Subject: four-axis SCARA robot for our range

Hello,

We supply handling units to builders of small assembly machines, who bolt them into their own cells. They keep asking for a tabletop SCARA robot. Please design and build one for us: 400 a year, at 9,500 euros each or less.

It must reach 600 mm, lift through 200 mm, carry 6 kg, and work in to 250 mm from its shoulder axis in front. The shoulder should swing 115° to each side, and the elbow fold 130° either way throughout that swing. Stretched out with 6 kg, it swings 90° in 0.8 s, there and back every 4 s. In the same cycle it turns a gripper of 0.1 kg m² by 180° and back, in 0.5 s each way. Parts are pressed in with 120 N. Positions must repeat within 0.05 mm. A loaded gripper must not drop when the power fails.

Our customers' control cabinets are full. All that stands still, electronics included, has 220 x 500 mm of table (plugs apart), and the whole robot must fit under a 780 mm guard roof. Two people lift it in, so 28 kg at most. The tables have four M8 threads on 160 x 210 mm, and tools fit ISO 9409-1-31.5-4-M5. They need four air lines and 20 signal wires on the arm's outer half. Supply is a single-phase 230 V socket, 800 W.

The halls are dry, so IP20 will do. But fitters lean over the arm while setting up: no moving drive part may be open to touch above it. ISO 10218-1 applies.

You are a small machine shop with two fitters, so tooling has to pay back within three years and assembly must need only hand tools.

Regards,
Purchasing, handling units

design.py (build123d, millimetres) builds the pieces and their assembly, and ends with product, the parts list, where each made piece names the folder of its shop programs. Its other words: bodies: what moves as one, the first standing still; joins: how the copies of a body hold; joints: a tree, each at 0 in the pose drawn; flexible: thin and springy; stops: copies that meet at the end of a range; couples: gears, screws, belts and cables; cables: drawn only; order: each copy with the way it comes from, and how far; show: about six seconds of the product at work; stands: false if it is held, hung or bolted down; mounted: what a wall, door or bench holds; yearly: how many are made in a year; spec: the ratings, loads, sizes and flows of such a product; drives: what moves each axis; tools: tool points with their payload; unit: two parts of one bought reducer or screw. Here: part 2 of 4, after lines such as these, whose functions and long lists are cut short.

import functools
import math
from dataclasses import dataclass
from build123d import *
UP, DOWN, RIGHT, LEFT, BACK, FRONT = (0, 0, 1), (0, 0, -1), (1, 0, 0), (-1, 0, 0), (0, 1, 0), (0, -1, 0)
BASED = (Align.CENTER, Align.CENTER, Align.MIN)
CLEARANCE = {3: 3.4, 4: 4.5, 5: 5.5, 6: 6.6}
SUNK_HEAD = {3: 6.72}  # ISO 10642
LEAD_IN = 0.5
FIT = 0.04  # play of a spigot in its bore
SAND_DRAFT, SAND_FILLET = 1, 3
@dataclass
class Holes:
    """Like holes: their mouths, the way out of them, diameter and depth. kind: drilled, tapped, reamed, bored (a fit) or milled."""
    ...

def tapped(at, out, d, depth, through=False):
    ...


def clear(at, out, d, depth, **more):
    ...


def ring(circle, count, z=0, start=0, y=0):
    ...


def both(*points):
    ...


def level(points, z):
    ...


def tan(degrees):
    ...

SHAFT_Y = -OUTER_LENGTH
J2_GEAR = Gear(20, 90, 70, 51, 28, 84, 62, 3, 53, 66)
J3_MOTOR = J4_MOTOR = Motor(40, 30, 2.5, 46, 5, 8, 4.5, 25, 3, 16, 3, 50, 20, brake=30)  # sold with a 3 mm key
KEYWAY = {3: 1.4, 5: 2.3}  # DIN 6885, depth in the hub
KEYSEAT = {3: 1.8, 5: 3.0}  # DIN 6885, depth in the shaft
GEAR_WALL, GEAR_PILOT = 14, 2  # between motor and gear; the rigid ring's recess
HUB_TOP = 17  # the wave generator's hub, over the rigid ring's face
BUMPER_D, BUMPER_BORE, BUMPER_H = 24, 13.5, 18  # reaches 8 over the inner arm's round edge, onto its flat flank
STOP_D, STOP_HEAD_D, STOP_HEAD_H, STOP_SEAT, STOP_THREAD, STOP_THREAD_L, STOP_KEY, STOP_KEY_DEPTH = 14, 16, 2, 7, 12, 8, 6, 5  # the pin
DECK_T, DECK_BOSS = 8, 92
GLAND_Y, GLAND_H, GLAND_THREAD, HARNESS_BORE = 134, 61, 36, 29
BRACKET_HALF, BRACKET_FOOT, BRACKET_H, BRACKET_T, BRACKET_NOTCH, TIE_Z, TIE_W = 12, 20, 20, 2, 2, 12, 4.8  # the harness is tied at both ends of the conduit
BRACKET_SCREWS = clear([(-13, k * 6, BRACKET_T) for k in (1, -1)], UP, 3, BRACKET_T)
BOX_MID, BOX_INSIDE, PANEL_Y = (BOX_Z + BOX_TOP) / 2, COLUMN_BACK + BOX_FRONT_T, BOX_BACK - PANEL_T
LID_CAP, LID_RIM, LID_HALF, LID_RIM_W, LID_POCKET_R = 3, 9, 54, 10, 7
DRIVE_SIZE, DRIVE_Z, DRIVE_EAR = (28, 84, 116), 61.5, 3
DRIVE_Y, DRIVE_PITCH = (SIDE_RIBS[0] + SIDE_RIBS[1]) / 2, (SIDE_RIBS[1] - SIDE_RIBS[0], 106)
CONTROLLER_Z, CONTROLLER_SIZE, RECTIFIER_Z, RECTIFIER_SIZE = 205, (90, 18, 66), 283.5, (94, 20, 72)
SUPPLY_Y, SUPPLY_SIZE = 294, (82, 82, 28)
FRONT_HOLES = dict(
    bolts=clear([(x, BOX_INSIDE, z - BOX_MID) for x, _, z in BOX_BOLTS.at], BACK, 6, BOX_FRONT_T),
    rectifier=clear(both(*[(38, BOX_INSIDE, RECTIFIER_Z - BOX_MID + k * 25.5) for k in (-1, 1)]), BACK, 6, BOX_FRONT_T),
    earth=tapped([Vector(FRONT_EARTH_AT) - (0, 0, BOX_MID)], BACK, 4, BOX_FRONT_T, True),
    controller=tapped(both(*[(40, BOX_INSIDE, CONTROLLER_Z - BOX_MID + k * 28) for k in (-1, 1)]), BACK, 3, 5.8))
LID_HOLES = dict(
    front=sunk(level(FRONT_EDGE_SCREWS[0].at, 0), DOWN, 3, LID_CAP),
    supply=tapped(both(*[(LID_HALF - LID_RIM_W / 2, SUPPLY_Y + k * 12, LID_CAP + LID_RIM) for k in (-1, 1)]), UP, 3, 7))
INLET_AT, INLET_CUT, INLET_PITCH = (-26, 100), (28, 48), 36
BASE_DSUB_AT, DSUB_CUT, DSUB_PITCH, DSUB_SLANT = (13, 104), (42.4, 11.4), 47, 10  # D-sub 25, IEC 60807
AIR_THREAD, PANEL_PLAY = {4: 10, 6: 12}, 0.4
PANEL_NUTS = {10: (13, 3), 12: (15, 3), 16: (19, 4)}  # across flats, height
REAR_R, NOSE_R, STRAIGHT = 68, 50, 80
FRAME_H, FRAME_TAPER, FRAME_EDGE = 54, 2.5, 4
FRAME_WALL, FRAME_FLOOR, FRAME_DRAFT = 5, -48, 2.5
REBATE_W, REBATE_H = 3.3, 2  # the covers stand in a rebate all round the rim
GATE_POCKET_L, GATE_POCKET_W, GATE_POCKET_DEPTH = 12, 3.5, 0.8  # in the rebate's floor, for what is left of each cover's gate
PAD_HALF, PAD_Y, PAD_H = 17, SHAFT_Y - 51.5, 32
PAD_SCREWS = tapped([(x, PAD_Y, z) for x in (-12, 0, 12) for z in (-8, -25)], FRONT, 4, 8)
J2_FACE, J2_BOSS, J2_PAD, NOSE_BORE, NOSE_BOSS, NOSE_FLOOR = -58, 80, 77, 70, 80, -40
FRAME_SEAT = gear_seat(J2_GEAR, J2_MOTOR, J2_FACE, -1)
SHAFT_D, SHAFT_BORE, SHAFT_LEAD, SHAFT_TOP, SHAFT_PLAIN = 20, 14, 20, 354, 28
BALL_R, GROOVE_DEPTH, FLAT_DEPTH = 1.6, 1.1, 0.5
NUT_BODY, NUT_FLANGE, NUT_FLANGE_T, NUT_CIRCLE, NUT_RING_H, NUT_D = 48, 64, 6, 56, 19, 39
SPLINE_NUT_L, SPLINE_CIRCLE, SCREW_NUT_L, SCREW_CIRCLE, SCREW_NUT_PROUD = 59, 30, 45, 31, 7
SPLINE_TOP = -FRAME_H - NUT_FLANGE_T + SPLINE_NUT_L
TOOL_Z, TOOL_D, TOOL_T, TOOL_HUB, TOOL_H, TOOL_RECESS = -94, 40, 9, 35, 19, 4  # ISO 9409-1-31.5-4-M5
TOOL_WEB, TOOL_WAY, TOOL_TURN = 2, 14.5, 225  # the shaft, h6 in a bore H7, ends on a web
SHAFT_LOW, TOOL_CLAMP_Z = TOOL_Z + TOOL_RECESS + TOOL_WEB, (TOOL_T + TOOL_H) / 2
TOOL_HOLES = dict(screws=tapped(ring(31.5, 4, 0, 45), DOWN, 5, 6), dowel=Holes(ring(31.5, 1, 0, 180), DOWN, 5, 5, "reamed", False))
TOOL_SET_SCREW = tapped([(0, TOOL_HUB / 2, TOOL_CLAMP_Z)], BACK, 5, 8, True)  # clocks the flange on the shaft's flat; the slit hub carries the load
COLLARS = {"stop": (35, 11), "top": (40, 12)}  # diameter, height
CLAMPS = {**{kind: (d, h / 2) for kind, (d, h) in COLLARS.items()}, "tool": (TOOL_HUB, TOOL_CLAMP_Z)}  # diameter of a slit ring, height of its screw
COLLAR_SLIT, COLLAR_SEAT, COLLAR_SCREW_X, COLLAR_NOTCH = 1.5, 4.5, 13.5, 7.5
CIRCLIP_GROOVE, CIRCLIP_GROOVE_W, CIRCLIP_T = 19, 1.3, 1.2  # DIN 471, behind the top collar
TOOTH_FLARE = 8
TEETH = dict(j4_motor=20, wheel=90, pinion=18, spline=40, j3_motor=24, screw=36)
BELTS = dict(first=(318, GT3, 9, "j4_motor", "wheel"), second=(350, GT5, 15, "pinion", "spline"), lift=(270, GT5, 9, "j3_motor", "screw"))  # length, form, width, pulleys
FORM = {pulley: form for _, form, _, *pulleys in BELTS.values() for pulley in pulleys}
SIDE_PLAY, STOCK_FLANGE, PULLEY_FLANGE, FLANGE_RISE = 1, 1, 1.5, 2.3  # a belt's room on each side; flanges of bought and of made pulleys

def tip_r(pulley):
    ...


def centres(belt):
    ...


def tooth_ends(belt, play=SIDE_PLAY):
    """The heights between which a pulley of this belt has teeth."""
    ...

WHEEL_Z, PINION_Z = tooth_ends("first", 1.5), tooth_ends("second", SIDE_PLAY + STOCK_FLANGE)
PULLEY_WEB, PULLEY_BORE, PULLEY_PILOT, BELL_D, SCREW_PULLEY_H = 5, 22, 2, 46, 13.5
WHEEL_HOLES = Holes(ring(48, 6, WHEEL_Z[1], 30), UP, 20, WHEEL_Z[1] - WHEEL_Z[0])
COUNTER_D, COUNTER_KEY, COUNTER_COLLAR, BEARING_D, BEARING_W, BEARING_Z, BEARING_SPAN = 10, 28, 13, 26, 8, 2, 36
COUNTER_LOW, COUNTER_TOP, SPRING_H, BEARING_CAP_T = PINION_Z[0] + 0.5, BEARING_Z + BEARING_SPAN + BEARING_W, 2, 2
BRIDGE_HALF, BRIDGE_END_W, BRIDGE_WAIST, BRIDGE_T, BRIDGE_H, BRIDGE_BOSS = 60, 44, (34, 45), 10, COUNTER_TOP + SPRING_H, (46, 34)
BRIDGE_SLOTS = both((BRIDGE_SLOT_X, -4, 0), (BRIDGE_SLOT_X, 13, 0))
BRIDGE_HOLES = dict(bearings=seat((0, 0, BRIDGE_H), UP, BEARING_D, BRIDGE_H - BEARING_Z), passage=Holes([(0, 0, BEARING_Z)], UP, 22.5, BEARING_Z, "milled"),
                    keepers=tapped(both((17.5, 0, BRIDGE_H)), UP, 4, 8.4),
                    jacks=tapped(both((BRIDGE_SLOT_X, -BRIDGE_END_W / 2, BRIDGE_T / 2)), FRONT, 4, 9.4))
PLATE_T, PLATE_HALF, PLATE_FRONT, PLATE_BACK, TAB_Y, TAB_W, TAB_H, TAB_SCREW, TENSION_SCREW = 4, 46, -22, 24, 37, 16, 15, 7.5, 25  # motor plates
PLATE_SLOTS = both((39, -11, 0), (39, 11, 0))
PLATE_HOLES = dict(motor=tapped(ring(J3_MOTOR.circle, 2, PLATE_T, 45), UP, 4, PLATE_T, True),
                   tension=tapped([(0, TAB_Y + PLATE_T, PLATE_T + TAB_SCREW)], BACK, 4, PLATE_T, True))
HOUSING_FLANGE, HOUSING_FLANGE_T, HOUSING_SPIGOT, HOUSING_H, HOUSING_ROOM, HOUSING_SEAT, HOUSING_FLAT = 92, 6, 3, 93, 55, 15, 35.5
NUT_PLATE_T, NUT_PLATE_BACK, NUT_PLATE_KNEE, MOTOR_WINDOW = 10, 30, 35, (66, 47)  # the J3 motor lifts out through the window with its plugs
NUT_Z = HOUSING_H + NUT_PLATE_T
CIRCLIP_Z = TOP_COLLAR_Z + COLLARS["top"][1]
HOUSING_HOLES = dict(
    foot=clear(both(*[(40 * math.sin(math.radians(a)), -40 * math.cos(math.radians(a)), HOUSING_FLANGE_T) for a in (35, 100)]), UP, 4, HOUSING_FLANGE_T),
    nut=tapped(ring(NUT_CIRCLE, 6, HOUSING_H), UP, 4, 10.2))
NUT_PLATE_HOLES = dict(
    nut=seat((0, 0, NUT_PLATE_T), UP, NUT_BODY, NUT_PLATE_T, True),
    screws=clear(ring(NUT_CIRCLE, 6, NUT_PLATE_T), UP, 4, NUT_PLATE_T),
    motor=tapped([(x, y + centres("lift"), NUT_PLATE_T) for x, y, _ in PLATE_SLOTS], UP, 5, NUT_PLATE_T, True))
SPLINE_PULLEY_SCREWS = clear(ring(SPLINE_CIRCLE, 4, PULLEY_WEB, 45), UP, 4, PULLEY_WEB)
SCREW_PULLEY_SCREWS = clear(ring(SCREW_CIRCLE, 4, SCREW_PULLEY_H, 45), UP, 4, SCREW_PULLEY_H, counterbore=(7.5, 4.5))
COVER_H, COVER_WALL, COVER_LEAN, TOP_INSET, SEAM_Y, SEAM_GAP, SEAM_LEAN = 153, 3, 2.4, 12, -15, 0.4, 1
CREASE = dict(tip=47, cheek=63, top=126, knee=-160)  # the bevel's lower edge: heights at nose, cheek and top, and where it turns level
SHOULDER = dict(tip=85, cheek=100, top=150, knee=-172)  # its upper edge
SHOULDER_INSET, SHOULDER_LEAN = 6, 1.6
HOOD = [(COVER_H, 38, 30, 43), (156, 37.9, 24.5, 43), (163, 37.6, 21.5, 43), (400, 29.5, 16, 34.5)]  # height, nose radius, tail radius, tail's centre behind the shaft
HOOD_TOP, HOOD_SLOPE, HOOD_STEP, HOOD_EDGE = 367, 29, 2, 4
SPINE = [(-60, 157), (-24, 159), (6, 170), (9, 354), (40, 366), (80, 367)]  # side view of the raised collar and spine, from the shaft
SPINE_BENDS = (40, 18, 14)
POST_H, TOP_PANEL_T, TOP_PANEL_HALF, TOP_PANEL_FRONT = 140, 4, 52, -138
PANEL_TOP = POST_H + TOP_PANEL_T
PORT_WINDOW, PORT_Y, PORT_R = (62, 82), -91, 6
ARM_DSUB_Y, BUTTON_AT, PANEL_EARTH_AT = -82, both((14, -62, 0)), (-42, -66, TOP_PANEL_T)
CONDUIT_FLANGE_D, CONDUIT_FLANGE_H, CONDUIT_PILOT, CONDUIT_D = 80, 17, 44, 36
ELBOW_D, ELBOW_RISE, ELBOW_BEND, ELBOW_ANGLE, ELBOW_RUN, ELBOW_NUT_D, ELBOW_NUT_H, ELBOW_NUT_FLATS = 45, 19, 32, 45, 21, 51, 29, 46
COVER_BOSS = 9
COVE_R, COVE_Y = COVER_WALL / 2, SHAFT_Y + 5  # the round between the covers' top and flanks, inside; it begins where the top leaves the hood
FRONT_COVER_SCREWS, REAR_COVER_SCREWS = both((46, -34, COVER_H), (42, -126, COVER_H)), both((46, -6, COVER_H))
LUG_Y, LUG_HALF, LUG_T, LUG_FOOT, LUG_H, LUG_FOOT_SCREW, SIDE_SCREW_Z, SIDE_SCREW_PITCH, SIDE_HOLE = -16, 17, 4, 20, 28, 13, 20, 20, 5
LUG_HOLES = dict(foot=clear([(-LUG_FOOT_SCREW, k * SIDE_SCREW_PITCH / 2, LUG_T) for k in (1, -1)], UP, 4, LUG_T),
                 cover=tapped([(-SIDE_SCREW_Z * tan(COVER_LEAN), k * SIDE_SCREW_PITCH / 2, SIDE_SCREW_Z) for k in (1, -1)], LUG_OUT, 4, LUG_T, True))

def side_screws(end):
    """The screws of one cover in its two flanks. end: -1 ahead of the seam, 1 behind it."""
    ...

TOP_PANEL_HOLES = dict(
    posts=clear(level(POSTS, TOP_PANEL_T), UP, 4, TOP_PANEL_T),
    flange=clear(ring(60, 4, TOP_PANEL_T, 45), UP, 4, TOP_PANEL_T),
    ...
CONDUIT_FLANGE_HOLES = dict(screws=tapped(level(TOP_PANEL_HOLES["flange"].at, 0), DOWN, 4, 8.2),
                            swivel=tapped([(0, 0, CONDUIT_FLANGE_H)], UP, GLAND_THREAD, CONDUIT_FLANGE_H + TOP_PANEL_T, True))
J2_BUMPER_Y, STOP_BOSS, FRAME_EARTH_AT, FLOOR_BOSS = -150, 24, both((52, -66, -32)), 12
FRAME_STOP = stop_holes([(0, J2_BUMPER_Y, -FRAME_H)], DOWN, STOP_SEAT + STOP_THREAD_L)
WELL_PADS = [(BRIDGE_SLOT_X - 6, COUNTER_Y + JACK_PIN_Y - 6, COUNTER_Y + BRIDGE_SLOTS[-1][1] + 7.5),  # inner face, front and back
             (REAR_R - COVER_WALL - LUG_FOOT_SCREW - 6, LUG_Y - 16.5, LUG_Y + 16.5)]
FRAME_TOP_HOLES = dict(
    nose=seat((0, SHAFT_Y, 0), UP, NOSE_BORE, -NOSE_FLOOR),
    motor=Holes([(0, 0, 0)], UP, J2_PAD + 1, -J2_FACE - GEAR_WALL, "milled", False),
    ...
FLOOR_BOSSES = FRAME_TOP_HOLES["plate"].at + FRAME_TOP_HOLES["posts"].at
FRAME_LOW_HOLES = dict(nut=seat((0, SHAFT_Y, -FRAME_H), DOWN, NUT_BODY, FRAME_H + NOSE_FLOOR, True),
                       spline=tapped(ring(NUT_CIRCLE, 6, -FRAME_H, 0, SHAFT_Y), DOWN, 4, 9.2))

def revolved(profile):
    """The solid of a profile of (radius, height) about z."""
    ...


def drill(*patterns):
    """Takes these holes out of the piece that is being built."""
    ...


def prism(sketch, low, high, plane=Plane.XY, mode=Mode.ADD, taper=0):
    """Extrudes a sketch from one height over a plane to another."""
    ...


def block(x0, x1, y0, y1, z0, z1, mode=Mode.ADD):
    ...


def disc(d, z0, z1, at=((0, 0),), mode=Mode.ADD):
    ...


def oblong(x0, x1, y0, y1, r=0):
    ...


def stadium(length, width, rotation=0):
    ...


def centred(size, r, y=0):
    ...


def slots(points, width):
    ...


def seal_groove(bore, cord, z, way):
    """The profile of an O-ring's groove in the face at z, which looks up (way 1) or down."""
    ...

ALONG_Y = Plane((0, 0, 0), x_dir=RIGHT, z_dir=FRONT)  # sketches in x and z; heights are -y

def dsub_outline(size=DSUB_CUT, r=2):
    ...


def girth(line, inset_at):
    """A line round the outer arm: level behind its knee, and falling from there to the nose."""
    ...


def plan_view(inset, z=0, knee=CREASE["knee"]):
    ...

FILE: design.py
def frame_skin(above=0):
    """The frame's outside, with its nose pad, up to that height over the rim."""
    with BuildPart(mode=Mode.PRIVATE) as skin:
        loft([Face(plan_view(FRAME_TAPER, -FRAME_H)), Face(plan_view(-above * FRAME_TAPER / FRAME_H, above))], ruled=True)
        fillet(skin.edges().group_by(Axis.Z)[0], FRAME_EDGE)
        for z in (-PAD_H, above):
            half = PAD_HALF + z * tan(SAND_DRAFT + 1)
            with BuildSketch(Plane.XY.offset(z)):
                Polygon((-half + 4, PAD_Y - 4), (half - 4, PAD_Y - 4), (half + 12, PAD_Y + 12), (-half - 12, PAD_Y + 12), align=None)
        loft(ruled=True)
    return skin.part


def well_outline(z):
    """The well for belts and pulleys at that height, with the pads that reach in from its wall."""
    draft = -z * tan(FRAME_DRAFT)
    with BuildSketch(mode=Mode.PRIVATE) as s:
        add(Face(plan_view(FRAME_WALL + draft)))
        add(oblong(-REAR_R, REAR_R, SHAFT_Y - NOSE_R, SHAFT_Y + 26 + draft), mode=Mode.SUBTRACT)
        with Locations((0, SHAFT_Y)):
            Circle(NOSE_BORE / 2 - 1.2 - draft / 2)
            Polygon((draft / 2 - 32, 4), (32 - draft / 2, 4), (42 - draft / 2, 34), (draft / 2 - 42, 34), align=None)
        for x, front, back in WELL_PADS:
            for k in (1, -1):
                add(oblong(*sorted((k * (x - draft), k * REAR_R)), front - draft, back + draft), mode=Mode.SUBTRACT)
        fillet([v for v in s.vertices() if is_corner(s.sketch, v)], 4)
    return Pos(0, 0, z) * s.face()


def is_corner(sketch, vertex):
    ways = [e.tangent_at(0 if (e.position_at(0) - Vector(vertex)).length < 1e-4 else 1) for e in sketch.edges() if any((Vector(v) - Vector(vertex)).length < 1e-4 for v in e.vertices())]
    return len(ways) == 2 and ways[0].cross(ways[1]).length > 0.1


def boss(d, height):
    """A cast boss with draft and a fillet at its root; it is d across at 4 mm over the root, and reaches 1 mm into its wall."""
    root = d / 2 + 4 * tan(2 * SAND_DRAFT)
    with BuildPart(mode=Mode.PRIVATE) as cone:
        with BuildSketch(Plane.XZ) as side:
            Polygon((0, -1), (root + 4, -1), (root + 4, -0.1), (root, -0.1), (root - height * tan(2 * SAND_DRAFT), height), (0, height), align=None)
            fillet(side.vertices().sort_by_distance((root, 0, 0))[0], SAND_FILLET)
        revolve(axis=Axis.Z)
    return cone.part


def frame_outside(stock=0):
    """The frame's pattern, with that much stock on the faces that are machined."""
    with BuildPart(mode=Mode.PRIVATE) as outside:
        add(frame_skin(stock))
        with Locations(Pos(0, 0, -FRAME_H) * Rot(180, 0, 0)):
            add(boss(J2_BOSS, GEAR_PILOT - J2_FACE - FRAME_H + stock))
    return outside.part


def frame_core(stock=0):
    """The well, less the bosses that stand on its floor."""
    bosses = [(0, 0, J2_PAD, J2_FACE + GEAR_WALL + stock), (0, SHAFT_Y, NOSE_BOSS, NOSE_FLOOR + 3), (0, J2_BUMPER_Y, STOP_BOSS, STOP_SEAT + STOP_THREAD_L - FRAME_H),
              *[(x, y, FLOOR_BOSS, z + stock) for x, y, z in FLOOR_BOSSES + FRAME_EARTH_AT]]
    with BuildPart(mode=Mode.PRIVATE) as well:
        loft([well_outline(FRAME_FLOOR), well_outline(4)], ruled=True)
        fillet(well.edges().group_by(Axis.Z)[0], SAND_FILLET)
        for x, y, d, top in bosses:
            with Locations((x, y, FRAME_FLOOR)):
                add(boss(d, top - FRAME_FLOOR), mode=Mode.SUBTRACT)
    return well.part


def rim_lip():
    return Face(plan_view(REBATE_W))


def gate_pockets():
    """Under the covers' rim: a closed one behind the nose pad, and an open one at the tail."""
    nose, tail = SHAFT_Y - NOSE_R + COVER_WALL - GATE_POCKET_W / 2, REAR_R - COVER_WALL + GATE_POCKET_W
    return dict(nose=Pos(0, nose) * stadium(GATE_POCKET_L, GATE_POCKET_W), tail=centred((GATE_POCKET_L, 2 * GATE_POCKET_W), GATE_POCKET_W / 2, tail))


def make_outer_arm_frame():
    with BuildPart() as frame:
        add(frame_outside())
        add(frame_core(), mode=Mode.SUBTRACT)
        block(-NOSE_R, NOSE_R, PAD_Y - 10, PAD_Y, -FRAME_H, 1, Mode.SUBTRACT)
        prism(oblong(-2 * REAR_R, 2 * REAR_R, PAD_Y - 10, 2 * REAR_R) - rim_lip(), -REBATE_H, 1, mode=Mode.SUBTRACT)
        for pocket in gate_pockets().values():
            prism(pocket, -REBATE_H - GATE_POCKET_DEPTH, 0, mode=Mode.SUBTRACT)
        drill(*FRAME_TOP_HOLES.values(), *FRAME_SEAT.values(), *FRAME_LOW_HOLES.values(), *FRAME_STOP.values(), PAD_SCREWS)
        add(revolved(seal_groove(J2_GEAR.ring_seal, 1.5, J2_FACE, -1)), mode=Mode.SUBTRACT)
    return frame.part


def drop(z, nose, tail, back):
    """A section of the hood: round about the shaft, and narrowing to a round tail."""
    s = (nose - tail) / back
    c = math.sqrt(1 - s * s)
    a, b = (nose * c, SHAFT_Y + nose * s, z), (tail * c, SHAFT_Y + back + tail * s, z)
    la, lb = (-a[0], a[1], z), (-b[0], b[1], z)
    return Face(Wire([Edge.make_three_point_arc(la, (0, SHAFT_Y - nose, z), a), Edge.make_line(a, b),
                      Edge.make_three_point_arc(b, (0, SHAFT_Y + back + tail, z), lb), Edge.make_line(lb, la)]))


@functools.cache
def cover_body(wall=0):
    """Cover and hood as one solid; with a wall, the room inside them."""
    shoulder = {**SHOULDER, "top": SHOULDER["top"] - wall}
    with BuildPart(mode=Mode.PRIVATE) as spine:
        loft([drop(z - wall, nose - wall, tail - wall, back) for z, nose, tail, back in HOOD], ruled=True)
        with BuildSketch(Plane.YZ) as side:
            with Locations((SHAFT_Y + wall, -wall)):
                Polygon(*SPINE, (SPINE[-1][0], 420), (SPINE[0][0], 420), align=None)
            for (y, z), r in zip(SPINE[1:], SPINE_BENDS):
                fillet(side.vertices().sort_by_distance((SHAFT_Y + wall + y, z - wall))[0], r)
        extrude(amount=NOSE_R, both=True, mode=Mode.SUBTRACT)
    with BuildPart(mode=Mode.PRIVATE) as hood:
        (z0, *low), (z1, *high) = HOOD[-2:]
        start = [a + (a - b) * 17 / (z1 - z0) for a, b in zip(low, high)]
        loft([drop(z, nose - wall - HOOD_STEP, tail - wall - HOOD_STEP, back) for z, nose, tail, back in ((z0 - 17, *start), HOOD[-1])], ruled=True)
        split(bisect_by=Plane((0, SHAFT_Y, HOOD_TOP), z_dir=(0, -tan(HOOD_SLOPE), 1)).offset(-wall), keep=Keep.BOTTOM)
        fillet(hood.faces().sort_by(Axis.Z)[-1].edges(), HOOD_EDGE - wall)
    with BuildPart(mode=Mode.PRIVATE) as body:
        add(Solid.make_loft([plan_view(wall - REBATE_H * tan(COVER_LEAN), -REBATE_H), girth(CREASE, lambda z: wall + z * tan(COVER_LEAN)),
                             girth(shoulder, lambda z: wall + SHOULDER_INSET + z * tan(SHOULDER_LEAN)), plan_view(wall + TOP_INSET, COVER_H - wall, SHOULDER["knee"])], ruled=True))
        if wall:
            nose = split(body.part, ALONG_Y.offset(-COVE_Y), mode=Mode.PRIVATE)
            split(bisect_by=ALONG_Y.offset(-COVE_Y), keep=Keep.BOTTOM)
            fillet(body.faces().sort_by(Axis.Z)[-1].edges().sort_by(Axis.Y)[1:], COVE_R)
            add(nose)
        add(spine.part)
        add(hood.part)
    return body.part


def seam_plane(end):
    """The open end of the front (-1) or rear (1) cover, looking into that cover."""
    return Plane((0, SEAM_Y + end * SEAM_GAP / 2, 0), z_dir=(0, end, end * tan(SEAM_LEAN)))  # leans so that it draws from the mould


def cover_openings(end):
    """What the cavity's steel takes out of a cover's top: the way for the conduit flange, the screw holes and the well for the ports."""
    under = COVER_H - COVER_WALL
    with BuildPart(mode=Mode.PRIVATE) as steel:
        with BuildSketch(Plane.XY.offset(under)):
            Circle(CONDUIT_FLANGE_D / 2 + 0.5)
            if end > 0:
                add(oblong(-CONDUIT_FLANGE_D / 2 - 0.5, CONDUIT_FLANGE_D / 2 + 0.5, 2 * SEAM_Y, 0))
        extrude(amount=COVER_WALL + 1, taper=-1)
        with Locations(*level(REAR_COVER_SCREWS if end > 0 else FRONT_COVER_SCREWS, PANEL_TOP)):
            Cone(CLEARANCE[4] / 2, CLEARANCE[4] / 2 + 0.2, COVER_H + 1 - PANEL_TOP, align=BASED)
        if end < 0:
            prism(centred(PORT_WINDOW, PORT_R, PORT_Y), PANEL_TOP, COVER_H + 1, taper=-1)
    return steel.part


@functools.cache
def cover_room(end):
    """The room under a cover, less the bosses and the wall of the well, which stand on the top panel."""
    down = Plane((0, 0, COVER_H - 1), x_dir=LEFT, z_dir=DOWN)
    with BuildPart(mode=Mode.PRIVATE) as room:
        add(cover_body(COVER_WALL))
        with BuildSketch(down):
            with Locations(*[p[:2] for p in (REAR_COVER_SCREWS if end > 0 else FRONT_COVER_SCREWS)]):
                Circle(COVER_BOSS / 2)
            if end < 0:
                with Locations((0, PORT_Y)):
                    RectangleRounded(PORT_WINDOW[0] + 4.5, PORT_WINDOW[1] + 4.5, PORT_R + 2.25)
        extrude(amount=COVER_H - 1 - PANEL_TOP, taper=1, mode=Mode.SUBTRACT)
        fillet(room.edges(Select.NEW).filter_by(lambda e: e.center().Z > PANEL_TOP + 1), COVER_WALL / 3)
    return room.part


def cover(end):
    with BuildPart() as shell:
        add(cover_body())
        add(cover_room(end), mode=Mode.SUBTRACT)
        split(bisect_by=seam_plane(end))
        add(cover_openings(end), mode=Mode.SUBTRACT)
        drill(*side_screws(end))
    return shell.part


def make_front_cover():
    return cover(-1)


def make_rear_cover():
    return cover(1)


def angle_section(foot, height, t, lean=0):
    """A sheet bent up at an inner radius of its thickness; the outer faces meet at the origin, and the foot runs toward -x."""
    top = Vector(-height * tan(lean), height)
    across = Vector(-math.cos(math.radians(lean)), -math.sin(math.radians(lean))) * t
    inside = Vector(-t * tan(45 + lean / 2), t)
    with BuildSketch(mode=Mode.PRIVATE) as s:
        Polygon((-foot, 0), (0, 0), top, top + across, inside, (-foot, t), align=None)
        fillet(s.vertices().sort_by_distance((0, 0))[0], 2 * t)
        fillet(s.vertices().sort_by_distance(inside)[0], t)
    return s.sketch


def make_cover_lug():
    with BuildPart() as lug:
        prism(angle_section(LUG_FOOT, LUG_H, LUG_T, COVER_LEAN), -LUG_HALF, LUG_HALF, ALONG_Y)
        drill(*LUG_HOLES.values())
    return lug.part


def make_harness_bracket():
    with BuildPart() as bracket:
        prism(angle_section(BRACKET_FOOT, BRACKET_H, BRACKET_T), -BRACKET_HALF, BRACKET_HALF, ALONG_Y)
        with Locations(*[(0, k * BRACKET_HALF, TIE_Z) for k in (1, -1)]):
            Box(3 * BRACKET_T, 2 * BRACKET_NOTCH, TIE_W + 1, mode=Mode.SUBTRACT)
        drill(BRACKET_SCREWS)
    return bracket.part


def top_panel_outline():
    with BuildSketch(mode=Mode.PRIVATE) as s:
        Circle(TOP_PANEL_HALF)
        add(oblong(-TOP_PANEL_HALF, TOP_PANEL_HALF, TOP_PANEL_FRONT, 0))
        fillet(s.vertices().group_by(Axis.Y)[0], 8)
        Circle(CONDUIT_PILOT / 2 + 0.1, mode=Mode.SUBTRACT)
        with Locations((0, ARM_DSUB_Y)):
            add(dsub_outline(), mode=Mode.SUBTRACT)
    return s.sketch


def make_top_panel():
    with BuildPart() as panel:
        prism(top_panel_outline(), 0, TOP_PANEL_T)
        drill(*TOP_PANEL_HOLES.values())
    return panel.part


def conduit_flange_profile():
    c, r, pilot, bore = LEAD_IN, CONDUIT_FLANGE_D / 2, CONDUIT_PILOT / 2, CONDUIT_FLANGE_HOLES["swivel"].core / 2
    return [(bore, -TOP_PANEL_T), (pilot - c, -TOP_PANEL_T), (pilot, c - TOP_PANEL_T), (pilot, 0), (r, 0), (r, CONDUIT_FLANGE_H - 1), (r - 1, CONDUIT_FLANGE_H), (bore, CONDUIT_FLANGE_H)]


def make_conduit_flange():
    with BuildPart() as flange:
        add(revolved(conduit_flange_profile()))
        drill(*CONDUIT_FLANGE_HOLES.values())
    return flange.part


# ---- Outer arm: lift and roll drives
def housing_profile():
    c, spigot, r, bore, room = LEAD_IN, (NOSE_BORE - FIT) / 2, NUT_FLANGE / 2, NUT_BODY / 2, HOUSING_ROOM / 2
    return [(room, -HOUSING_SPIGOT), (spigot - c, -HOUSING_SPIGOT), (spigot, c - HOUSING_SPIGOT), (spigot, 0), (HOUSING_FLANGE / 2, 0), (HOUSING_FLANGE / 2, HOUSING_FLANGE_T),
            (r, HOUSING_FLANGE_T), (r, HOUSING_H), (bore + c, HOUSING_H), (bore, HOUSING_H - c), (bore, HOUSING_H - HOUSING_SEAT), (room, HOUSING_H - HOUSING_SEAT - room + bore)]


def make_nut_housing():
    with BuildPart() as housing:
        add(revolved(housing_profile()))
        block(-HOUSING_FLANGE / 2, HOUSING_FLANGE / 2, HOUSING_FLAT, HOUSING_FLANGE, 0, HOUSING_FLANGE_T, Mode.SUBTRACT)  # room for the J3 motor
        drill(*HOUSING_HOLES.values())
    return housing.part


def nut_plate_outline():
    """Round about the nut, and widening along two tangents to the motor plate's width."""
    r, back = NUT_FLANGE / 2 + 1, centres("lift") + NUT_PLATE_BACK
    touch = math.atan2(NUT_PLATE_KNEE, PLATE_HALF) - math.acos(r / math.hypot(PLATE_HALF, NUT_PLATE_KNEE))
    x, y = r * math.cos(touch), r * math.sin(touch)
    with BuildSketch(mode=Mode.PRIVATE) as s:
        with BuildLine():
            Polyline((x, y), (PLATE_HALF, NUT_PLATE_KNEE), (PLATE_HALF, back), (-PLATE_HALF, back), (-PLATE_HALF, NUT_PLATE_KNEE), (-x, y))
            ThreePointArc((-x, y), (0, -r), (x, y))
        make_face()
        fillet([v for v in s.vertices() if v.Y > 0], 6)
    return s.sketch


def motor_window():
    return centred(MOTOR_WINDOW, 5.5, centres("lift"))


def make_nut_plate():
    with BuildPart() as plate:
        prism(nut_plate_outline(), 0, NUT_PLATE_T)
        prism(motor_window(), 0, NUT_PLATE_T, mode=Mode.SUBTRACT)
        drill(*NUT_PLATE_HOLES.values())
    return plate.part


def motor_plate_outline(tab_end):
    with BuildSketch(mode=Mode.PRIVATE) as s:
        add(oblong(-PLATE_HALF, PLATE_HALF, PLATE_FRONT, PLATE_BACK, 4))
        add(oblong(-TAB_W / 2, TAB_W / 2, 0, tab_end))
        fillet([v for v in s.vertices() if abs(v.Y - PLATE_BACK) < 0.01 and abs(v.X) < TAB_W], 2)
        Circle(J3_MOTOR.pilot / 2 + 0.1, mode=Mode.SUBTRACT)
        add(slots(PLATE_SLOTS, CLEARANCE[5]), mode=Mode.SUBTRACT)
    return s.sketch


def make_motor_plate():
    with BuildPart() as plate:
        prism(motor_plate_outline(TAB_Y - PLATE_T - 1), 0, PLATE_T)
        prism(Pos(TAB_Y + PLATE_T, 0) * angle_section(2 * PLATE_T + 2, PLATE_T + TAB_H, PLATE_T), -TAB_W / 2, TAB_W / 2, Plane.YZ)
        drill(*PLATE_HOLES.values())
    return plate.part

def bridge_outline():
    """As narrow as its boss in the middle, between the J3 motor and the J4 motor's plate."""
    waist, end = BRIDGE_BOSS[1] / 2, BRIDGE_END_W / 2
    back = [(BRIDGE_HALF, end), (BRIDGE_WAIST[1], end), (BRIDGE_WAIST[0], waist)]
    back += [(-x, y) for x, y in back[::-1]]
    with BuildSketch(mode=Mode.PRIVATE) as s:
        Polygon(*back, *[(x, -y) for x, y in back[::-1]], align=None)
        fillet([v for v in s.vertices() if abs(v.X) < BRIDGE_HALF], 12)
        fillet([v for v in s.vertices() if abs(v.X) > BRIDGE_HALF - 0.01], 2)
    return s.sketch


def bridge_boss():
    return stadium(*BRIDGE_BOSS)


def make_countershaft_housing():
    with BuildPart() as bridge:
        prism(bridge_outline(), 0, BRIDGE_T)
        prism(bridge_boss(), BRIDGE_T, BRIDGE_H)
        prism(slots(BRIDGE_SLOTS, CLEARANCE[5]), 0, BRIDGE_T, mode=Mode.SUBTRACT)
        drill(*BRIDGE_HOLES.values())
    return bridge.part


BEARING_CAP_SCREWS = clear(level(BRIDGE_HOLES["keepers"].at, BEARING_CAP_T), UP, 4, BEARING_CAP_T)


def make_bearing_cap():
    with BuildPart() as cap:
        prism(bridge_boss(), 0, BEARING_CAP_T)
        drill(BEARING_CAP_SCREWS)
    return cap.part


COUNTER_KEY_Z = (COUNTER_LOW + WHEEL_Z[1]) / 2
COUNTER_SCREW = tapped([(0, 0, COUNTER_LOW)], DOWN, 3, 7)
COUNTER_SEATS = [(BEARING_Z + k * BEARING_SPAN, BEARING_Z + k * BEARING_SPAN + BEARING_W) for k in (0, 1)]


def countershaft_profile():
    """Ground to k5 in the bearings, with a collar between them, and eased under the pulleys."""
    c, r, eased, collar = LEAD_IN, COUNTER_D / 2, (COUNTER_D - FIT) / 2, COUNTER_COLLAR / 2
    (_, lower), (upper, _) = COUNTER_SEATS
    return [(0, COUNTER_LOW), (eased - c, COUNTER_LOW), (eased, COUNTER_LOW + c), (eased, BEARING_Z - c), (r, BEARING_Z), (r, lower), (collar, lower), (collar, upper),
            (r, upper), (r, COUNTER_TOP - c), (r - c, COUNTER_TOP), (0, COUNTER_TOP)]


def keyseat(shaft, key, length, z):
    """Takes a DIN 6885 keyseat out of the +x side of a shaft."""
    prism(Pos(0, z) * stadium(length, key, 90), shaft / 2 - KEYSEAT[key], shaft, Plane.YZ, Mode.SUBTRACT)


def keyway(bore, key, z0, z1):
    block(0, bore / 2 + KEYWAY[key], -key / 2, key / 2, z0, z1, Mode.SUBTRACT)


def make_countershaft():
    with BuildPart() as shaft:
        add(revolved(countershaft_profile()))
        keyseat(COUNTER_D, 3, COUNTER_KEY, COUNTER_KEY_Z)
        drill(COUNTER_SCREW)
    return shaft.part


def groove_side(pulley):
    """One side of a groove on +x, from its root: where the root's arc, the flank and the tooth's round corner end, and that corner's centre."""
    form, tips, flare = FORM[pulley], tip_r(pulley), math.radians(TOOTH_FLARE)
    along, across, root = Vector(math.cos(flare), math.sin(flare)), Vector(-math.sin(flare), math.cos(flare)), Vector(tips - form.depth + form.root_r, 0)
    beside, reach = root + across * (form.root_r + form.corner_r), tips - form.corner_r + 0.01  # the corner runs out just over the tips
    flank = math.sqrt(reach**2 - beside.dot(across) ** 2) - beside.dot(along)
    foot, centre = root + across * form.root_r, beside + along * flank
    return foot, foot + along * flank, centre + centre.normalized() * form.corner_r, centre


def groove_outline(pulley):
    form, (foot, top, crest, _) = FORM[pulley], groove_side(pulley)
    with BuildSketch(mode=Mode.PRIVATE) as s:
        with BuildLine():
            Line(foot, top)
            RadiusArc(top, crest, -form.corner_r)
            Line(crest, crest + (1, 0))
            mirror(about=Plane.XZ)
            ThreePointArc(foot, (tip_r(pulley) - form.depth, 0), (foot.X, -foot.Y))
            Line(crest + (1, 0), (crest.X + 1, -crest.Y))
        make_face()
    return s.sketch


def pulley(kind, profile, teeth, *holes, bore=0):
    """A turned blank with grooves between two heights, and with a keyway if it has a bore."""
    with BuildPart() as wheel:
        add(revolved(profile))
        with BuildSketch(Plane.XY.offset(teeth[0])):
            with PolarLocations(0, TEETH[kind], 180 / TEETH[kind]):
                add(groove_outline(kind))
        extrude(amount=teeth[1] - teeth[0], mode=Mode.SUBTRACT)
        if bore:
            keyway(bore, 3, min(z for _, z in profile), max(z for _, z in profile))
        drill(*holes)
    return wheel.part


def pulley_blank(kind):
    """The turned profile of a nut's pulley, from the nut's face, and the heights between which it has teeth."""
    r, c, nut, bore = tip_r(kind), LEAD_IN, (NUT_D + FIT) / 2, PULLEY_BORE / 2
    if kind == "screw":
        low, high = -PULLEY_PILOT, SCREW_PULLEY_H - PULLEY_FLANGE
        back = [(r + FLANGE_RISE, high), (r + FLANGE_RISE, SCREW_PULLEY_H), (bore, SCREW_PULLEY_H)]
    else:  # a bell over the spline nut; it has no flange, so that the belt slides on inside the frame's nose
        low, high = (z - SPLINE_TOP for z in tooth_ends("second", 1.5))
        back = [(BELL_D / 2, high), (BELL_D / 2, PULLEY_WEB), (bore, PULLEY_WEB)]
    return [(nut + c, low), (r, low), (r, high), *back, (bore, 0), (nut, 0), (nut, low + c)], (low, high)


def make_spline_pulley():
    return pulley("spline", *pulley_blank("spline"), SPLINE_PULLEY_SCREWS)


def make_screw_pulley():
    return pulley("screw", *pulley_blank("screw"), SCREW_PULLEY_SCREWS)


# ---- Shaft ends
def collar_profile(kind):
    """The top collar's bore stays sharp where it bears on the circlip."""
    (d, h), r, c = COLLARS[kind], SHAFT_D / 2, LEAD_IN
    mouth = [(r, h)] if kind == "top" else [(r + c, h), (r, h - c)]
    return [(r + c, 0), (d / 2 - c, 0), (d / 2, c), (d / 2, h - c), (d / 2 - c, h), *mouth, (r, c)]


def clamp_holes(kind):
    """The clamp screw crosses the slit on +x, from the front."""
    (d, z), x = CLAMPS[kind], COLLAR_SCREW_X
    return dict(shank=clear([(x, -COLLAR_SEAT, z)], FRONT, 4, COLLAR_SEAT),
                thread=tapped([(x, 0, z)], FRONT, 4, math.sqrt((d / 2) ** 2 - (x - 2) ** 2), True))


def clamp_notch(kind):
    """Room for the clamp screw's head, open to the outside."""
    return Pos(COLLAR_SCREW_X + COLLAR_NOTCH / 2, CLAMPS[kind][1]) * stadium(2 * COLLAR_NOTCH, COLLAR_NOTCH)


def slit_clamp(kind, height):
    """Makes a clamp of the ring that is being built."""
    block(0, CLAMPS[kind][0], -COLLAR_SLIT / 2, COLLAR_SLIT / 2, 0, height, Mode.SUBTRACT)
    prism(clamp_notch(kind), COLLAR_SEAT, CLAMPS[kind][0], ALONG_Y, Mode.SUBTRACT)
    drill(*clamp_holes(kind).values())


def collar(kind):
    with BuildPart() as clamp:
        add(revolved(collar_profile(kind)))
        slit_clamp(kind, COLLARS[kind][1])
    return clamp.part


def make_stop_collar():
    return collar("stop")


def make_top_collar():
    return collar("top")


def tool_flange_profile():
    r, c, way, floor = SHAFT_D / 2, LEAD_IN, TOOL_WAY / 2, TOOL_RECESS + TOOL_WEB
    return [(r + c, 0), (TOOL_D / 2 - c, 0), (TOOL_D / 2, c), (TOOL_D / 2, TOOL_T - c), (TOOL_D / 2 - c, TOOL_T), (TOOL_HUB / 2, TOOL_T), (TOOL_HUB / 2, TOOL_H - c), (TOOL_HUB / 2 - c, TOOL_H),
            (r + c, TOOL_H), (r, TOOL_H - c), (r, floor), (way, floor), (way, TOOL_RECESS), (r, TOOL_RECESS), (r, c)]


def make_tool_flange():
    with BuildPart() as flange:
        add(revolved(tool_flange_profile()))
        slit_clamp("tool", TOOL_H)
        drill(*TOOL_HOLES.values(), TOOL_SET_SCREW)
    return flange.part


# ---- Standard parts, to their sizes
def socket(af, top, depth):
    with BuildSketch(Plane.XY.offset(top), mode=Mode.PRIVATE) as s:
        RegularPolygon(af / 2, 6, major_radius=False)
    extrude(s.sketch, -depth, mode=Mode.SUBTRACT)


def hexagon(af, z0, z1):
    with BuildSketch(Plane.XY.offset(z0), mode=Mode.PRIVATE) as s:
        RegularPolygon(af / 2, 6, major_radius=False)
    extrude(s.sketch, z1 - z0)


def shank(d, length):
    return [(0, -length), (0.38 * d, -length), (d / 2, 0.12 * d - length)]


@functools.cache
def cap_screw(d, length):  # ISO 4762
    r, key = {3: (2.75, 2.5), 4: (3.5, 3), 5: (4.25, 4), 6: (5, 5)}[d]
    with BuildPart() as screw:
        add(revolved([*shank(d, length), (d / 2, 0), (r, 0), (r, 0.9 * d), (r - 0.09 * d, d), (0, d)]))
        socket(key, d, 0.55 * d)
    return screw.part


@functools.cache
def button_screw(d, length):  # ISO 7380
    r, h, key = 0.95 * d, 0.55 * d, {3: 2, 4: 2.5}[d]
    with BuildPart() as screw:
        add(revolved([*shank(d, length), (d / 2, 0), (r, 0), (r, 0.15 * h), (0.9 * r, 0.4 * h), (0.41 * r, h), (0, h)]))
        socket(key, h, 0.6 * h)
    return screw.part


@functools.cache
def sunk_screw(d, length):  # ISO 10642
    r = SUNK_HEAD[d] / 2
    with BuildPart() as screw:
        add(revolved([*shank(d, length), (d / 2, d / 2 - r), (r, 0), (0, 0)]))
        socket(2, 0, 0.4 * d)
    return screw.part


@functools.cache
def hex_screw(length):  # ISO 4017, M4
    with BuildPart() as screw:
        add(revolved([*shank(4, length), (2, 0), (0, 0)]))
        hexagon(7, 0, HEX_HEAD)
    return screw.part


def make_set_screw():  # ISO 4026, M5 x 6
    with BuildPart() as screw:
        add(revolved([*shank(5, 6), (2.5, 0), (0, 0)]))
        socket(2.5, 0, 2.3)
    return screw.part


def make_lock_nut():  # ISO 4032, M4
    with BuildPart() as nut:
        hexagon(7, 0, NUT_H)
        disc(4, 0, NUT_H, mode=Mode.SUBTRACT)
    return nut.part


@functools.cache
def tube(outside, bore, length):
    with BuildPart() as part:
        disc(outside, 0, length)
        disc(bore, 0, length, mode=Mode.SUBTRACT)
    return part.part


WASHER = {5: (10, 5.3, 1), 6: (12, 6.4, 1.6)}  # ISO 7089
TOOTHED_WASHER = (8, 4.3, 0.5)
TAG_T, NUT_H, HEX_HEAD = 0.8, 3.2, 2.8


@functools.cache
def panel_nut(d):
    with BuildPart() as nut:
        hexagon(PANEL_NUTS[d][0], 0, PANEL_NUTS[d][1])
        disc(d, 0, PANEL_NUTS[d][1], mode=Mode.SUBTRACT)
    return nut.part


@functools.cache
def dowel(length):  # ISO 2338, 5 mm
    with BuildPart() as pin:
        add(revolved([(0, 0), (2, 0), (2.5, 0.5), (2.5, length - 0.5), (2, length), (0, length)]))
    return pin.part


def o_ring(bore, cord):
    with BuildPart() as seal:
        Torus((bore + cord) / 2, cord / 2)
    return seal.part


@functools.cache
def parallel_key(key, length):  # DIN 6885 A, lying on x = 0
    with BuildPart() as bar:
        prism(stadium(length, key, 90), 0, key, Plane.YZ)
    return bar.part


def raceway(r):
    return [(r, 5.9), (r - 0.95, 4), (r, 2.1)]


def bearing_ring(outer):  # 6000: the outer ring with the balls and shields, or the inner ring
    with BuildPart() as race:
        add(revolved([(7.6, 0.3), (11, 0.3), (11, 0), (13, 0), (13, 8), (11, 8), (11, 7.7), (7.6, 7.7), *raceway(7.6)] if outer else
                     [(5, 0.3), (5, 7.7), (5.3, 8), (7.55, 8), *raceway(7.55), (7.55, 0), (5.3, 0)]))
    return race.part


def make_bearing_spring():
    return tube(BEARING_D - 0.2, 20, SPRING_H)


def spacer(d, af, length, stud):
    """A hexagon spacer with a stud below and a thread above."""
    with BuildPart() as post:
        hexagon(af, 0, length)
        disc(d, -stud, 0)
        disc(d, length - min(2.5 * d, length - 1.5), length, mode=Mode.SUBTRACT)
    return post.part


def make_bumper():
    r, bore, head, neck = BUMPER_D / 2, BUMPER_BORE / 2, STOP_HEAD_D / 2 + 0.1, BUMPER_H - STOP_HEAD_H
    with BuildPart() as bumper:
        add(revolved([(bore, 0), (r, 0), (r, BUMPER_H - 0.5), (r - 0.5, BUMPER_H), (head, BUMPER_H), (head, neck), (bore, neck)]))
    return bumper.part


def make_seat_plug():
    r = (STOP_D + FIT) / 2
    with BuildPart() as cap:
        add(revolved([(0, -0.5), (r - 1, -0.5), (r - 1, -5), (r - LEAD_IN, -5), (r, LEAD_IN - 5), (r, 0), (r + 1.5, 0), (r + 1.5, 0.6), (0, 0.6)]))
    return cap.part


def make_circlip():  # DIN 471, 20 x 1.2
    eyes = [(11.4, 2.8), (11.4, -2.8)]
    with BuildPart() as clip:
        with BuildSketch():
            with Locations((-0.6, 0)):
                Circle(11.5)
            with Locations(*eyes):
                Circle(2.1)
                Circle(1, mode=Mode.SUBTRACT)
            Circle(CIRCLIP_GROOVE / 2, mode=Mode.SUBTRACT)
            add(oblong(0, SHAFT_D, -1, 1), mode=Mode.SUBTRACT)
        extrude(amount=CIRCLIP_T)
    return clip.part


def stock_pulley(kind, bore, ends, teeth, hub=0, *holes):
    """A keyed catalogue pulley between two heights; where these leave room it has two flanges and a hub."""
    r, rim, c, (low, high) = tip_r(kind), tip_r(kind) + FLANGE_RISE, LEAD_IN, ends
    under, over = teeth[0] - STOCK_FLANGE, teeth[1] + STOCK_FLANGE
    outside = [(r, teeth[0]), (r, teeth[1])]
    if ends != teeth:
        outside = [(rim, under), (rim, teeth[0]), *outside, (rim, teeth[1]), (rim, over)]
        outside = [(hub / 2, low), (hub / 2, under)] * (low < under) + outside + [(hub / 2, over), (hub / 2, high)] * (high > over)
    return pulley(kind, [(bore / 2 + c, low), *outside, (bore / 2 + c, high), (bore / 2, high - c), (bore / 2, low + c)], teeth, *holes, bore=bore)


MOTOR_PULLEY_Z = (J3_MOTOR.shoulder, J3_MOTOR.reach + 0.5)


def make_j3_motor_pulley():
    return stock_pulley("j3_motor", J3_MOTOR.shaft, MOTOR_PULLEY_Z, [z - NUT_Z for z in tooth_ends("lift")], 24)


def make_j4_motor_pulley():
    return stock_pulley("j4_motor", J4_MOTOR.shaft, MOTOR_PULLEY_Z, [PLATE_T - z for z in tooth_ends("first")[::-1]], 15)


def make_countershaft_wheel():
    return stock_pulley("wheel", COUNTER_D, WHEEL_Z, WHEEL_Z, 0, WHEEL_HOLES)


def make_countershaft_pinion():
    return stock_pulley("pinion", COUNTER_D, PINION_Z, tooth_ends("second"))


# ---- Bought units
def gear_threads(gear):
    return dict(ring=Holes(ring(gear.inner_circle, 16, 0, 11.25), DOWN, gear.screw, 14, "milled", False),
                outer=Holes(ring(gear.outer_circle, 12, gear.height, 15), UP, gear.screw, 14, "milled", False))


def race(gear, play):
    """The vee of the crossed rollers, from below."""
    r, z = gear.spigot / 2 + play, gear.height / 2 + 4
    return [(r, z - 3), (r - 3, z), (r, z + 3)]


def rigid_ring(gear):
    r, top = gear.spigot / 2, gear.height - 3.3
    with BuildPart() as part:
        add(revolved([(gear.bore / 2, 0), (r - LEAD_IN, 0), (r, LEAD_IN), *race(gear, 0), (r, top), (gear.bore / 2, top)]))
        drill(gear_threads(gear)["ring"])
    return part.part


def flexspline(gear):
    """The thin hat, with the bearing's outer ring under its brim."""
    r, h, cup = gear.spigot / 2 + 0.04, gear.height, gear.bore / 2 - 0.04
    with BuildPart() as part:
        add(revolved([(cup - 0.6, 1), (cup, 1), (cup, h - 3), (r, h - 3), *race(gear, 0.04)[::-1], (r, 10), (gear.outside / 2, 10), (gear.outside / 2, h),
                      (gear.bore / 2 + LEAD_IN, h), (gear.bore / 2, h - LEAD_IN), (gear.bore / 2, h - 2.2), (cup - 0.6, h - 2.2)]))
        drill(gear_threads(gear)["outer"])
    return part.part


def wave_generator(gear, motor):
    """Its hub reaches the shoulder of the motor's shaft. The cam is drawn round"""
    r, bore, end = gear.bore / 2 - 0.68, motor.shaft / 2, motor.shoulder - GEAR_WALL
    with BuildPart() as part:
        add(revolved([(bore + LEAD_IN, end), (12, end), (12, 2), (r, 2), (r, 11), (r - 6, 11), (r - 6, 8), (13, 8), (13, HUB_TOP), (bore, HUB_TOP), (bore, end + LEAD_IN)]))
        keyway(motor.shaft, motor.key, end, HUB_TOP)
    return part.part


PLUG = 12


def motor_plug(motor, part):
    """The middle of the plug on a motor's stator, brake or encoder."""
    x, z = dict(stator=(-9, 8 - motor.stator), brake=(0, -motor.stator - motor.brake / 2), encoder=(9, -motor.stator - motor.brake - motor.encoder / 2))[part]
    return Vector(x, motor.square / 2 + PLUG / 2, z)


def motor_section(motor, part, z0, z1):
    """A length of a motor's case: square, fluted at the corners for its screws, with a plug."""
    with BuildSketch(mode=Mode.PRIVATE) as s:
        Rectangle(motor.square, motor.square)
        with Locations(*[p[:2] for p in ring(motor.circle + 4, 4, 0, 45)]):
            Circle(6.3, mode=Mode.SUBTRACT)
        Circle(motor.circle / 2 + 2, mode=Mode.INTERSECT)
    prism(s.sketch, z0, z1)
    with Locations(motor_plug(motor, part)):
        Box(PLUG, PLUG, PLUG)


def journal(motor):
    return motor.shaft + 3


def motor_stator(motor):
    with BuildPart() as part:
        with BuildSketch():
            Rectangle(motor.square, motor.square)
            Circle(motor.circle / 2 + 3.4, mode=Mode.INTERSECT)
        extrude(amount=-motor.flange)
        motor_section(motor, "stator", -motor.stator, -motor.flange)
        add(revolved([(0, 0), (motor.pilot / 2, 0), (motor.pilot / 2, motor.pilot_h - 0.3), (motor.pilot / 2 - 0.3, motor.pilot_h), (0, motor.pilot_h)]))
        disc(journal(motor) + FIT, -motor.stator, motor.pilot_h, mode=Mode.SUBTRACT)
        disc(motor.square / 2 + 1, 7.9 - motor.stator, -9.9, mode=Mode.SUBTRACT)
        disc(CLEARANCE[4], -motor.flange, 0, ring(motor.circle, 4, 0, 45), Mode.SUBTRACT)
    return part.part


def motor_rotor(motor):
    j, core, r, tail = journal(motor) / 2, motor.square / 4, motor.shaft / 2, -motor.stator - motor.brake - 8
    with BuildPart() as part:
        add(revolved([(0, tail), (j, tail), (j, 8 - motor.stator), (core, 8 - motor.stator), (core, -10), (j, -10), (j, motor.shoulder), (r, motor.shoulder),
                      (r, motor.reach - LEAD_IN), (r - LEAD_IN, motor.reach), (0, motor.reach)]))
        keyseat(motor.shaft, motor.key, motor.key_length, (motor.shoulder + motor.reach) / 2)
        drill(rotor_thread(motor))
    return part.part


def rotor_thread(motor):
    return Holes([(0, 0, motor.reach)], UP, motor.end_screw, 2 * motor.end_screw + 1, "milled", False)


def motor_encoder(motor):
    top = -motor.stator - motor.brake
    with BuildPart() as part:
        motor_section(motor, "encoder", top - motor.encoder, top)
        disc(journal(motor) + 1, top - 9, top, mode=Mode.SUBTRACT)
    return part.part


def motor_brake(motor):
    with BuildPart() as part:
        motor_section(motor, "brake", -motor.stator - motor.brake, -motor.stator)
        disc(journal(motor) + 0.2, -motor.stator - motor.brake, -motor.stator, mode=Mode.SUBTRACT)
    return part.part


def make_shaft():
    """The hollow shaft: four straight ball grooves, one helical groove, a flat for the tool flange and a groove for the circlip."""
    length, r = SHAFT_TOP - SHAFT_LOW, SHAFT_D / 2
    track = r - GROOVE_DEPTH + BALL_R
    helix = Edge.make_helix(SHAFT_LEAD, SHAFT_LEAD, track, center=(0, 0, 0)).rotate(Axis.Z, 45)
    with BuildSketch(Plane(helix @ 0, z_dir=helix % 0), mode=Mode.PRIVATE) as ball:
        Circle(BALL_R - 0.1)
    turn = Solid.sweep(ball.sketch.face(), helix, is_frenet=True)
    with BuildPart() as shaft:
        add(revolved([(SHAFT_BORE / 2, 0), (r - LEAD_IN, 0), (r, LEAD_IN), (r, length - LEAD_IN), (r - LEAD_IN, length), (SHAFT_BORE / 2, length)]).rotate(Axis.Z, 20))
        with Locations(*[(0, 0, SHAFT_PLAIN + k * SHAFT_LEAD) for k in range((length - SHAFT_PLAIN) // SHAFT_LEAD)]):
            add(turn, mode=Mode.SUBTRACT)
        disc(2 * BALL_R, 0, length, ring(2 * track, 4), Mode.SUBTRACT)
        with Locations(Rot(0, 0, TOOL_TURN) * Pos(0, r - FLAT_DEPTH + 1, TOOL_Z + TOOL_CLAMP_Z - SHAFT_LOW)):
            Box(8, 2, 8, mode=Mode.SUBTRACT)
        with Locations((0, 0, CIRCLIP_Z + CIRCLIP_T - CIRCLIP_GROOVE_W - SHAFT_LOW)):
            add(tube(SHAFT_D + 1, CIRCLIP_GROOVE, CIRCLIP_GROOVE_W), mode=Mode.SUBTRACT)
    return shaft.part


def nut_race(play):
    r = NUT_D / 2 + play
    return [point for z in (-4, -14) for point in ((r, z + 2), (r + 2, z), (r, z - 2))]


def make_nut_ring():
    """The flanged outer ring of a nut's support bearing; its flange stands on z = 0."""
    r, bore = NUT_BODY / 2, NUT_D / 2 + 0.04
    with BuildPart() as part:
        add(revolved([(bore, NUT_FLANGE_T), *nut_race(0.04), (bore, -NUT_RING_H), (r - LEAD_IN, -NUT_RING_H), (r, LEAD_IN - NUT_RING_H), (r, 0), (NUT_FLANGE / 2, 0),
                      (NUT_FLANGE / 2, NUT_FLANGE_T - LEAD_IN), (NUT_FLANGE / 2 - LEAD_IN, NUT_FLANGE_T)]))
        disc(CLEARANCE[4], 0, NUT_FLANGE_T, ring(NUT_CIRCLE, 6), Mode.SUBTRACT)
    return part.part


NUT_THREADS = dict(spline=Holes(ring(SPLINE_CIRCLE, 4, NUT_FLANGE_T - SPLINE_NUT_L, 45), DOWN, 4, 9, "milled", False),
                   screw=Holes(ring(SCREW_CIRCLE, 4, NUT_FLANGE_T + SCREW_NUT_PROUD, 45), UP, 4, 9, "milled", False))


def nut(kind, top, length):
    bore, r, low = (SHAFT_D + FIT) / 2, NUT_D / 2, top - length
    with BuildPart() as part:
        add(revolved([(bore, top), (r - LEAD_IN, top), (r, top - LEAD_IN), *nut_race(0), (r, low + LEAD_IN), (r - LEAD_IN, low), (bore, low)]))
        if kind == "spline":  # the four rows of balls
            disc(2 * BALL_R - FIT, low + 3, top - 3, ring(SHAFT_D + 2 * (BALL_R - GROOVE_DEPTH), 4))
        drill(NUT_THREADS[kind])
    return part.part


def belt(name):
    """A belt on its pulleys' tips, the large pulley at the origin and the small one toward +y."""
    _, form, width, small, large = BELTS[name]
    with BuildPart() as band:
        for extra, mode in ((form.back, Mode.ADD), (0.02, Mode.SUBTRACT)):
            prism(round_both(tip_r(large) + extra, tip_r(small) + extra, centres(name)), 0, width, mode=mode)
    return band.part


def round_both(large, small, apart):
    return Pos(0, -SHAFT_Y) * drop(0, large, small, apart)


GLAND_R, GLAND_FOOT = 21, 14  # the fitting's foot stands still; the rest turns on it with the conduit


def make_base_gland():
    bore, z = HARNESS_BORE / 2, GLAND_FOOT
    with BuildPart() as gland:
        add(revolved([(bore, -DECK_T), (GLAND_THREAD / 2, -DECK_T), (GLAND_THREAD / 2, 0), (GLAND_R, 0), (GLAND_R, z), (17, z), (17, z + 6), (18.5, z + 6), (18.5, z + 16), (bore, z + 16)]))
        for k in (1, -1):  # spanner flats
            block(k * (GLAND_R - 1.5), k * GLAND_R, -GLAND_R, GLAND_R, 3, z - 2, Mode.SUBTRACT)
    return gland.part


def make_gland_sleeve():
    bore, seat, r, z = HARNESS_BORE / 2, CONDUIT_D / 2 + 0.2, ELBOW_D / 2, GLAND_FOOT + 0.05
    with BuildPart() as sleeve:
        add(revolved([(17.04, z), (GLAND_R, z), (GLAND_R, GLAND_H - 27), (r, GLAND_H - 25), (r, GLAND_H - 1), (r - 1, GLAND_H), (seat, GLAND_H), (seat, GLAND_H - 22), (bore, GLAND_H - 22),
                      (bore, z + 16), (18.54, z + 16), (18.54, z + 5.9), (17.04, z + 5.9)]))
    return sleeve.part


def make_swivel_base():
    with BuildPart() as base:
        add(revolved([(HARNESS_BORE / 2, -12), (GLAND_THREAD / 2, -12), (GLAND_THREAD / 2, 0), (ELBOW_D / 2 - 0.5, 0), (ELBOW_D / 2 - 0.5, 2), (17.5, 2), (17.5, 4), (19, 4), (19, 6), (HARNESS_BORE / 2, 6)]))
    return base.part


ELBOW_WAY = Vector(0, math.sin(math.radians(ELBOW_ANGLE)), math.cos(math.radians(ELBOW_ANGLE)))
ELBOW_END = Vector(0, 0, ELBOW_RISE) + ELBOW_WAY * ELBOW_RUN


def make_swivel_elbow():
    with BuildPart() as elbow:
        with BuildLine() as path:
            FilletPolyline((0, 0, 2.05), (0, 0, ELBOW_RISE), ELBOW_END, radius=ELBOW_BEND)
        with BuildSketch(Plane.XY.offset(2.05)):
            Circle(ELBOW_D / 2)
            Circle(HARNESS_BORE / 2, mode=Mode.SUBTRACT)
        sweep(path=path.wire())
        add(revolved([(0, 2), (17.54, 2), (17.54, 3.95), (19.04, 3.95), (19.04, 6.05), (0, 6.05)]), mode=Mode.SUBTRACT)
    return elbow.part


def make_swivel_nut():
    r, neck, bore = ELBOW_NUT_D / 2, ELBOW_D / 2, CONDUIT_D / 2 + 0.2
    with BuildPart() as part:
        hexagon(ELBOW_NUT_FLATS, 0, ELBOW_NUT_H)
        add(revolved([(HARNESS_BORE / 2, 0), (neck, 0), (r, 1.5), (r, ELBOW_NUT_H - 9), (neck, ELBOW_NUT_H - 7), (neck, ELBOW_NUT_H - 1), (neck - 1, ELBOW_NUT_H),
                      (bore, ELBOW_NUT_H), (bore, 5), (HARNESS_BORE / 2, 5)]), mode=Mode.INTERSECT)
    return part.part


FITTING_DEPTH = 15  # panel fittings stand on z = 0, and reach this far behind


def air_fitting(size):
    d = AIR_THREAD[size]
    with BuildPart() as part:
        hexagon(d + 2, 0, 8)
        disc(d - 1, 8, 13)
        disc(d, 13, 16)
        disc(d, -FITTING_DEPTH, 0)
        disc(size, -FITTING_DEPTH, 16, mode=Mode.SUBTRACT)
        disc(size, -4, 4)
        disc(size - 1.5, -4, 4, mode=Mode.SUBTRACT)
    return part.part


def round_fitting(d, head, high, bore=0):
    """A threaded button, lamp or socket."""
    with BuildPart() as part:
        disc(d, -FITTING_DEPTH, 0)
        disc(head, 0, 2.5)
        disc(d - 1, 2.5, high)
        if bore:
            disc(bore, 4, high, mode=Mode.SUBTRACT)
    return part.part


def make_stop_button():
    with BuildPart() as part:
        add(revolved([(0, -30), (8, -30), (8, 0), (11, 0), (11, 8), (7, 8), (7, 12), (15, 12), (15, 17), (10, 21), (0, 21)]))
    return part.part


def make_dsub():
    with BuildPart() as part:
        prism(centred((DSUB_PITCH + 6, 12.5), 1), 0, 1)
        prism(dsub_outline((39.2, 7.9), 2.5), 1, 7)
        prism(dsub_outline((41.6, 10.7), 2.5), -12, 0)
        disc(3.1, 0, 1, both((DSUB_PITCH / 2, 0, 0)), Mode.SUBTRACT)
    return part.part


def make_mains_inlet():  # IEC 60320 C14
    with BuildPart() as part:
        prism(centred((INLET_PITCH + 8, INLET_CUT[1] + 6), 4), 0, 2)
        prism(centred((INLET_CUT[0] - 0.5, INLET_CUT[1] - 0.5), 2), -36, 0)
        prism(centred((24.5, 16.5), 3, 12), -15, 2, mode=Mode.SUBTRACT)
        prism(centred((19, 12), 1, -14), 2, 5)
        disc(CLEARANCE[3], 0, 2, both((INLET_PITCH / 2, 0, 0)), Mode.SUBTRACT)
    return part.part


def module(size, body, high, holes, sockets, ear=DRIVE_EAR):
    """A cased unit on a base plate, with sockets on its top."""
    with BuildPart() as part:
        prism(centred(size, 2), 0, ear)
        prism(centred(body, 2), ear, high)
        disc(CLEARANCE[3], 0, ear, holes, Mode.SUBTRACT)
        for x, y in sockets:
            block(x - PLUG / 2, x + PLUG / 2, y - PLUG / 2, y + PLUG / 2, high, high + PLUG)
    return part.part


DRIVE_SOCKETS = [(DRIVE_SIZE[1] / 2 + PLUG / 2, k, 15) for k in (36, 12, -12, -36)]  # motor, encoder, DC bus and control, on the edge that faces the rear panel
DRIVE_EARS = [(j * DRIVE_PITCH[0] / 2, k * DRIVE_PITCH[1] / 2) for j in (1, -1) for k in (1, -1)]
CONTROLLER_EARS = [(x, z + BOX_MID - CONTROLLER_Z) for x, _, z in FRONT_HOLES["controller"].at]
CONTROLLER_SOCKETS = [(-8, -14), (8, -14), (-8, 14), (8, 14)]  # safety board, inputs and outputs, network, pendant
SUPPLY_EARS = [(x, y - SUPPLY_Y) for x, y, _ in LID_HOLES["supply"].at]
RECTIFIER_THREADS = Holes([(x, z + BOX_MID - RECTIFIER_Z, 0) for x, _, z in FRONT_HOLES["rectifier"].at], DOWN, 6, 12, "milled", False)


def make_servo_drive():
    with BuildPart() as part:
        add(module(DRIVE_SIZE[1:], (DRIVE_SIZE[1], DRIVE_PITCH[1] - 10), DRIVE_SIZE[0], DRIVE_EARS, []))
        with Locations(*DRIVE_SOCKETS):
            Box(PLUG, PLUG, PLUG)
    return part.part


def make_controller():
    return module(CONTROLLER_SIZE[::2], (CONTROLLER_SIZE[0] - 20, CONTROLLER_SIZE[2]), CONTROLLER_SIZE[1] - 6, CONTROLLER_EARS, CONTROLLER_SOCKETS)


def make_supply():
    return module((2 * LID_HALF - 1, 36), SUPPLY_SIZE[:2], SUPPLY_SIZE[2] - 8, SUPPLY_EARS, [(-14, -4), (0, 4)])


def make_rectifier():
    with BuildPart() as part:
        prism(centred(RECTIFIER_SIZE[::2], 2), 0, RECTIFIER_SIZE[1])
        block(-12, 12, -32, 32, RECTIFIER_SIZE[1], RECTIFIER_SIZE[1] + 6)
        drill(RECTIFIER_THREADS)
    return part.part
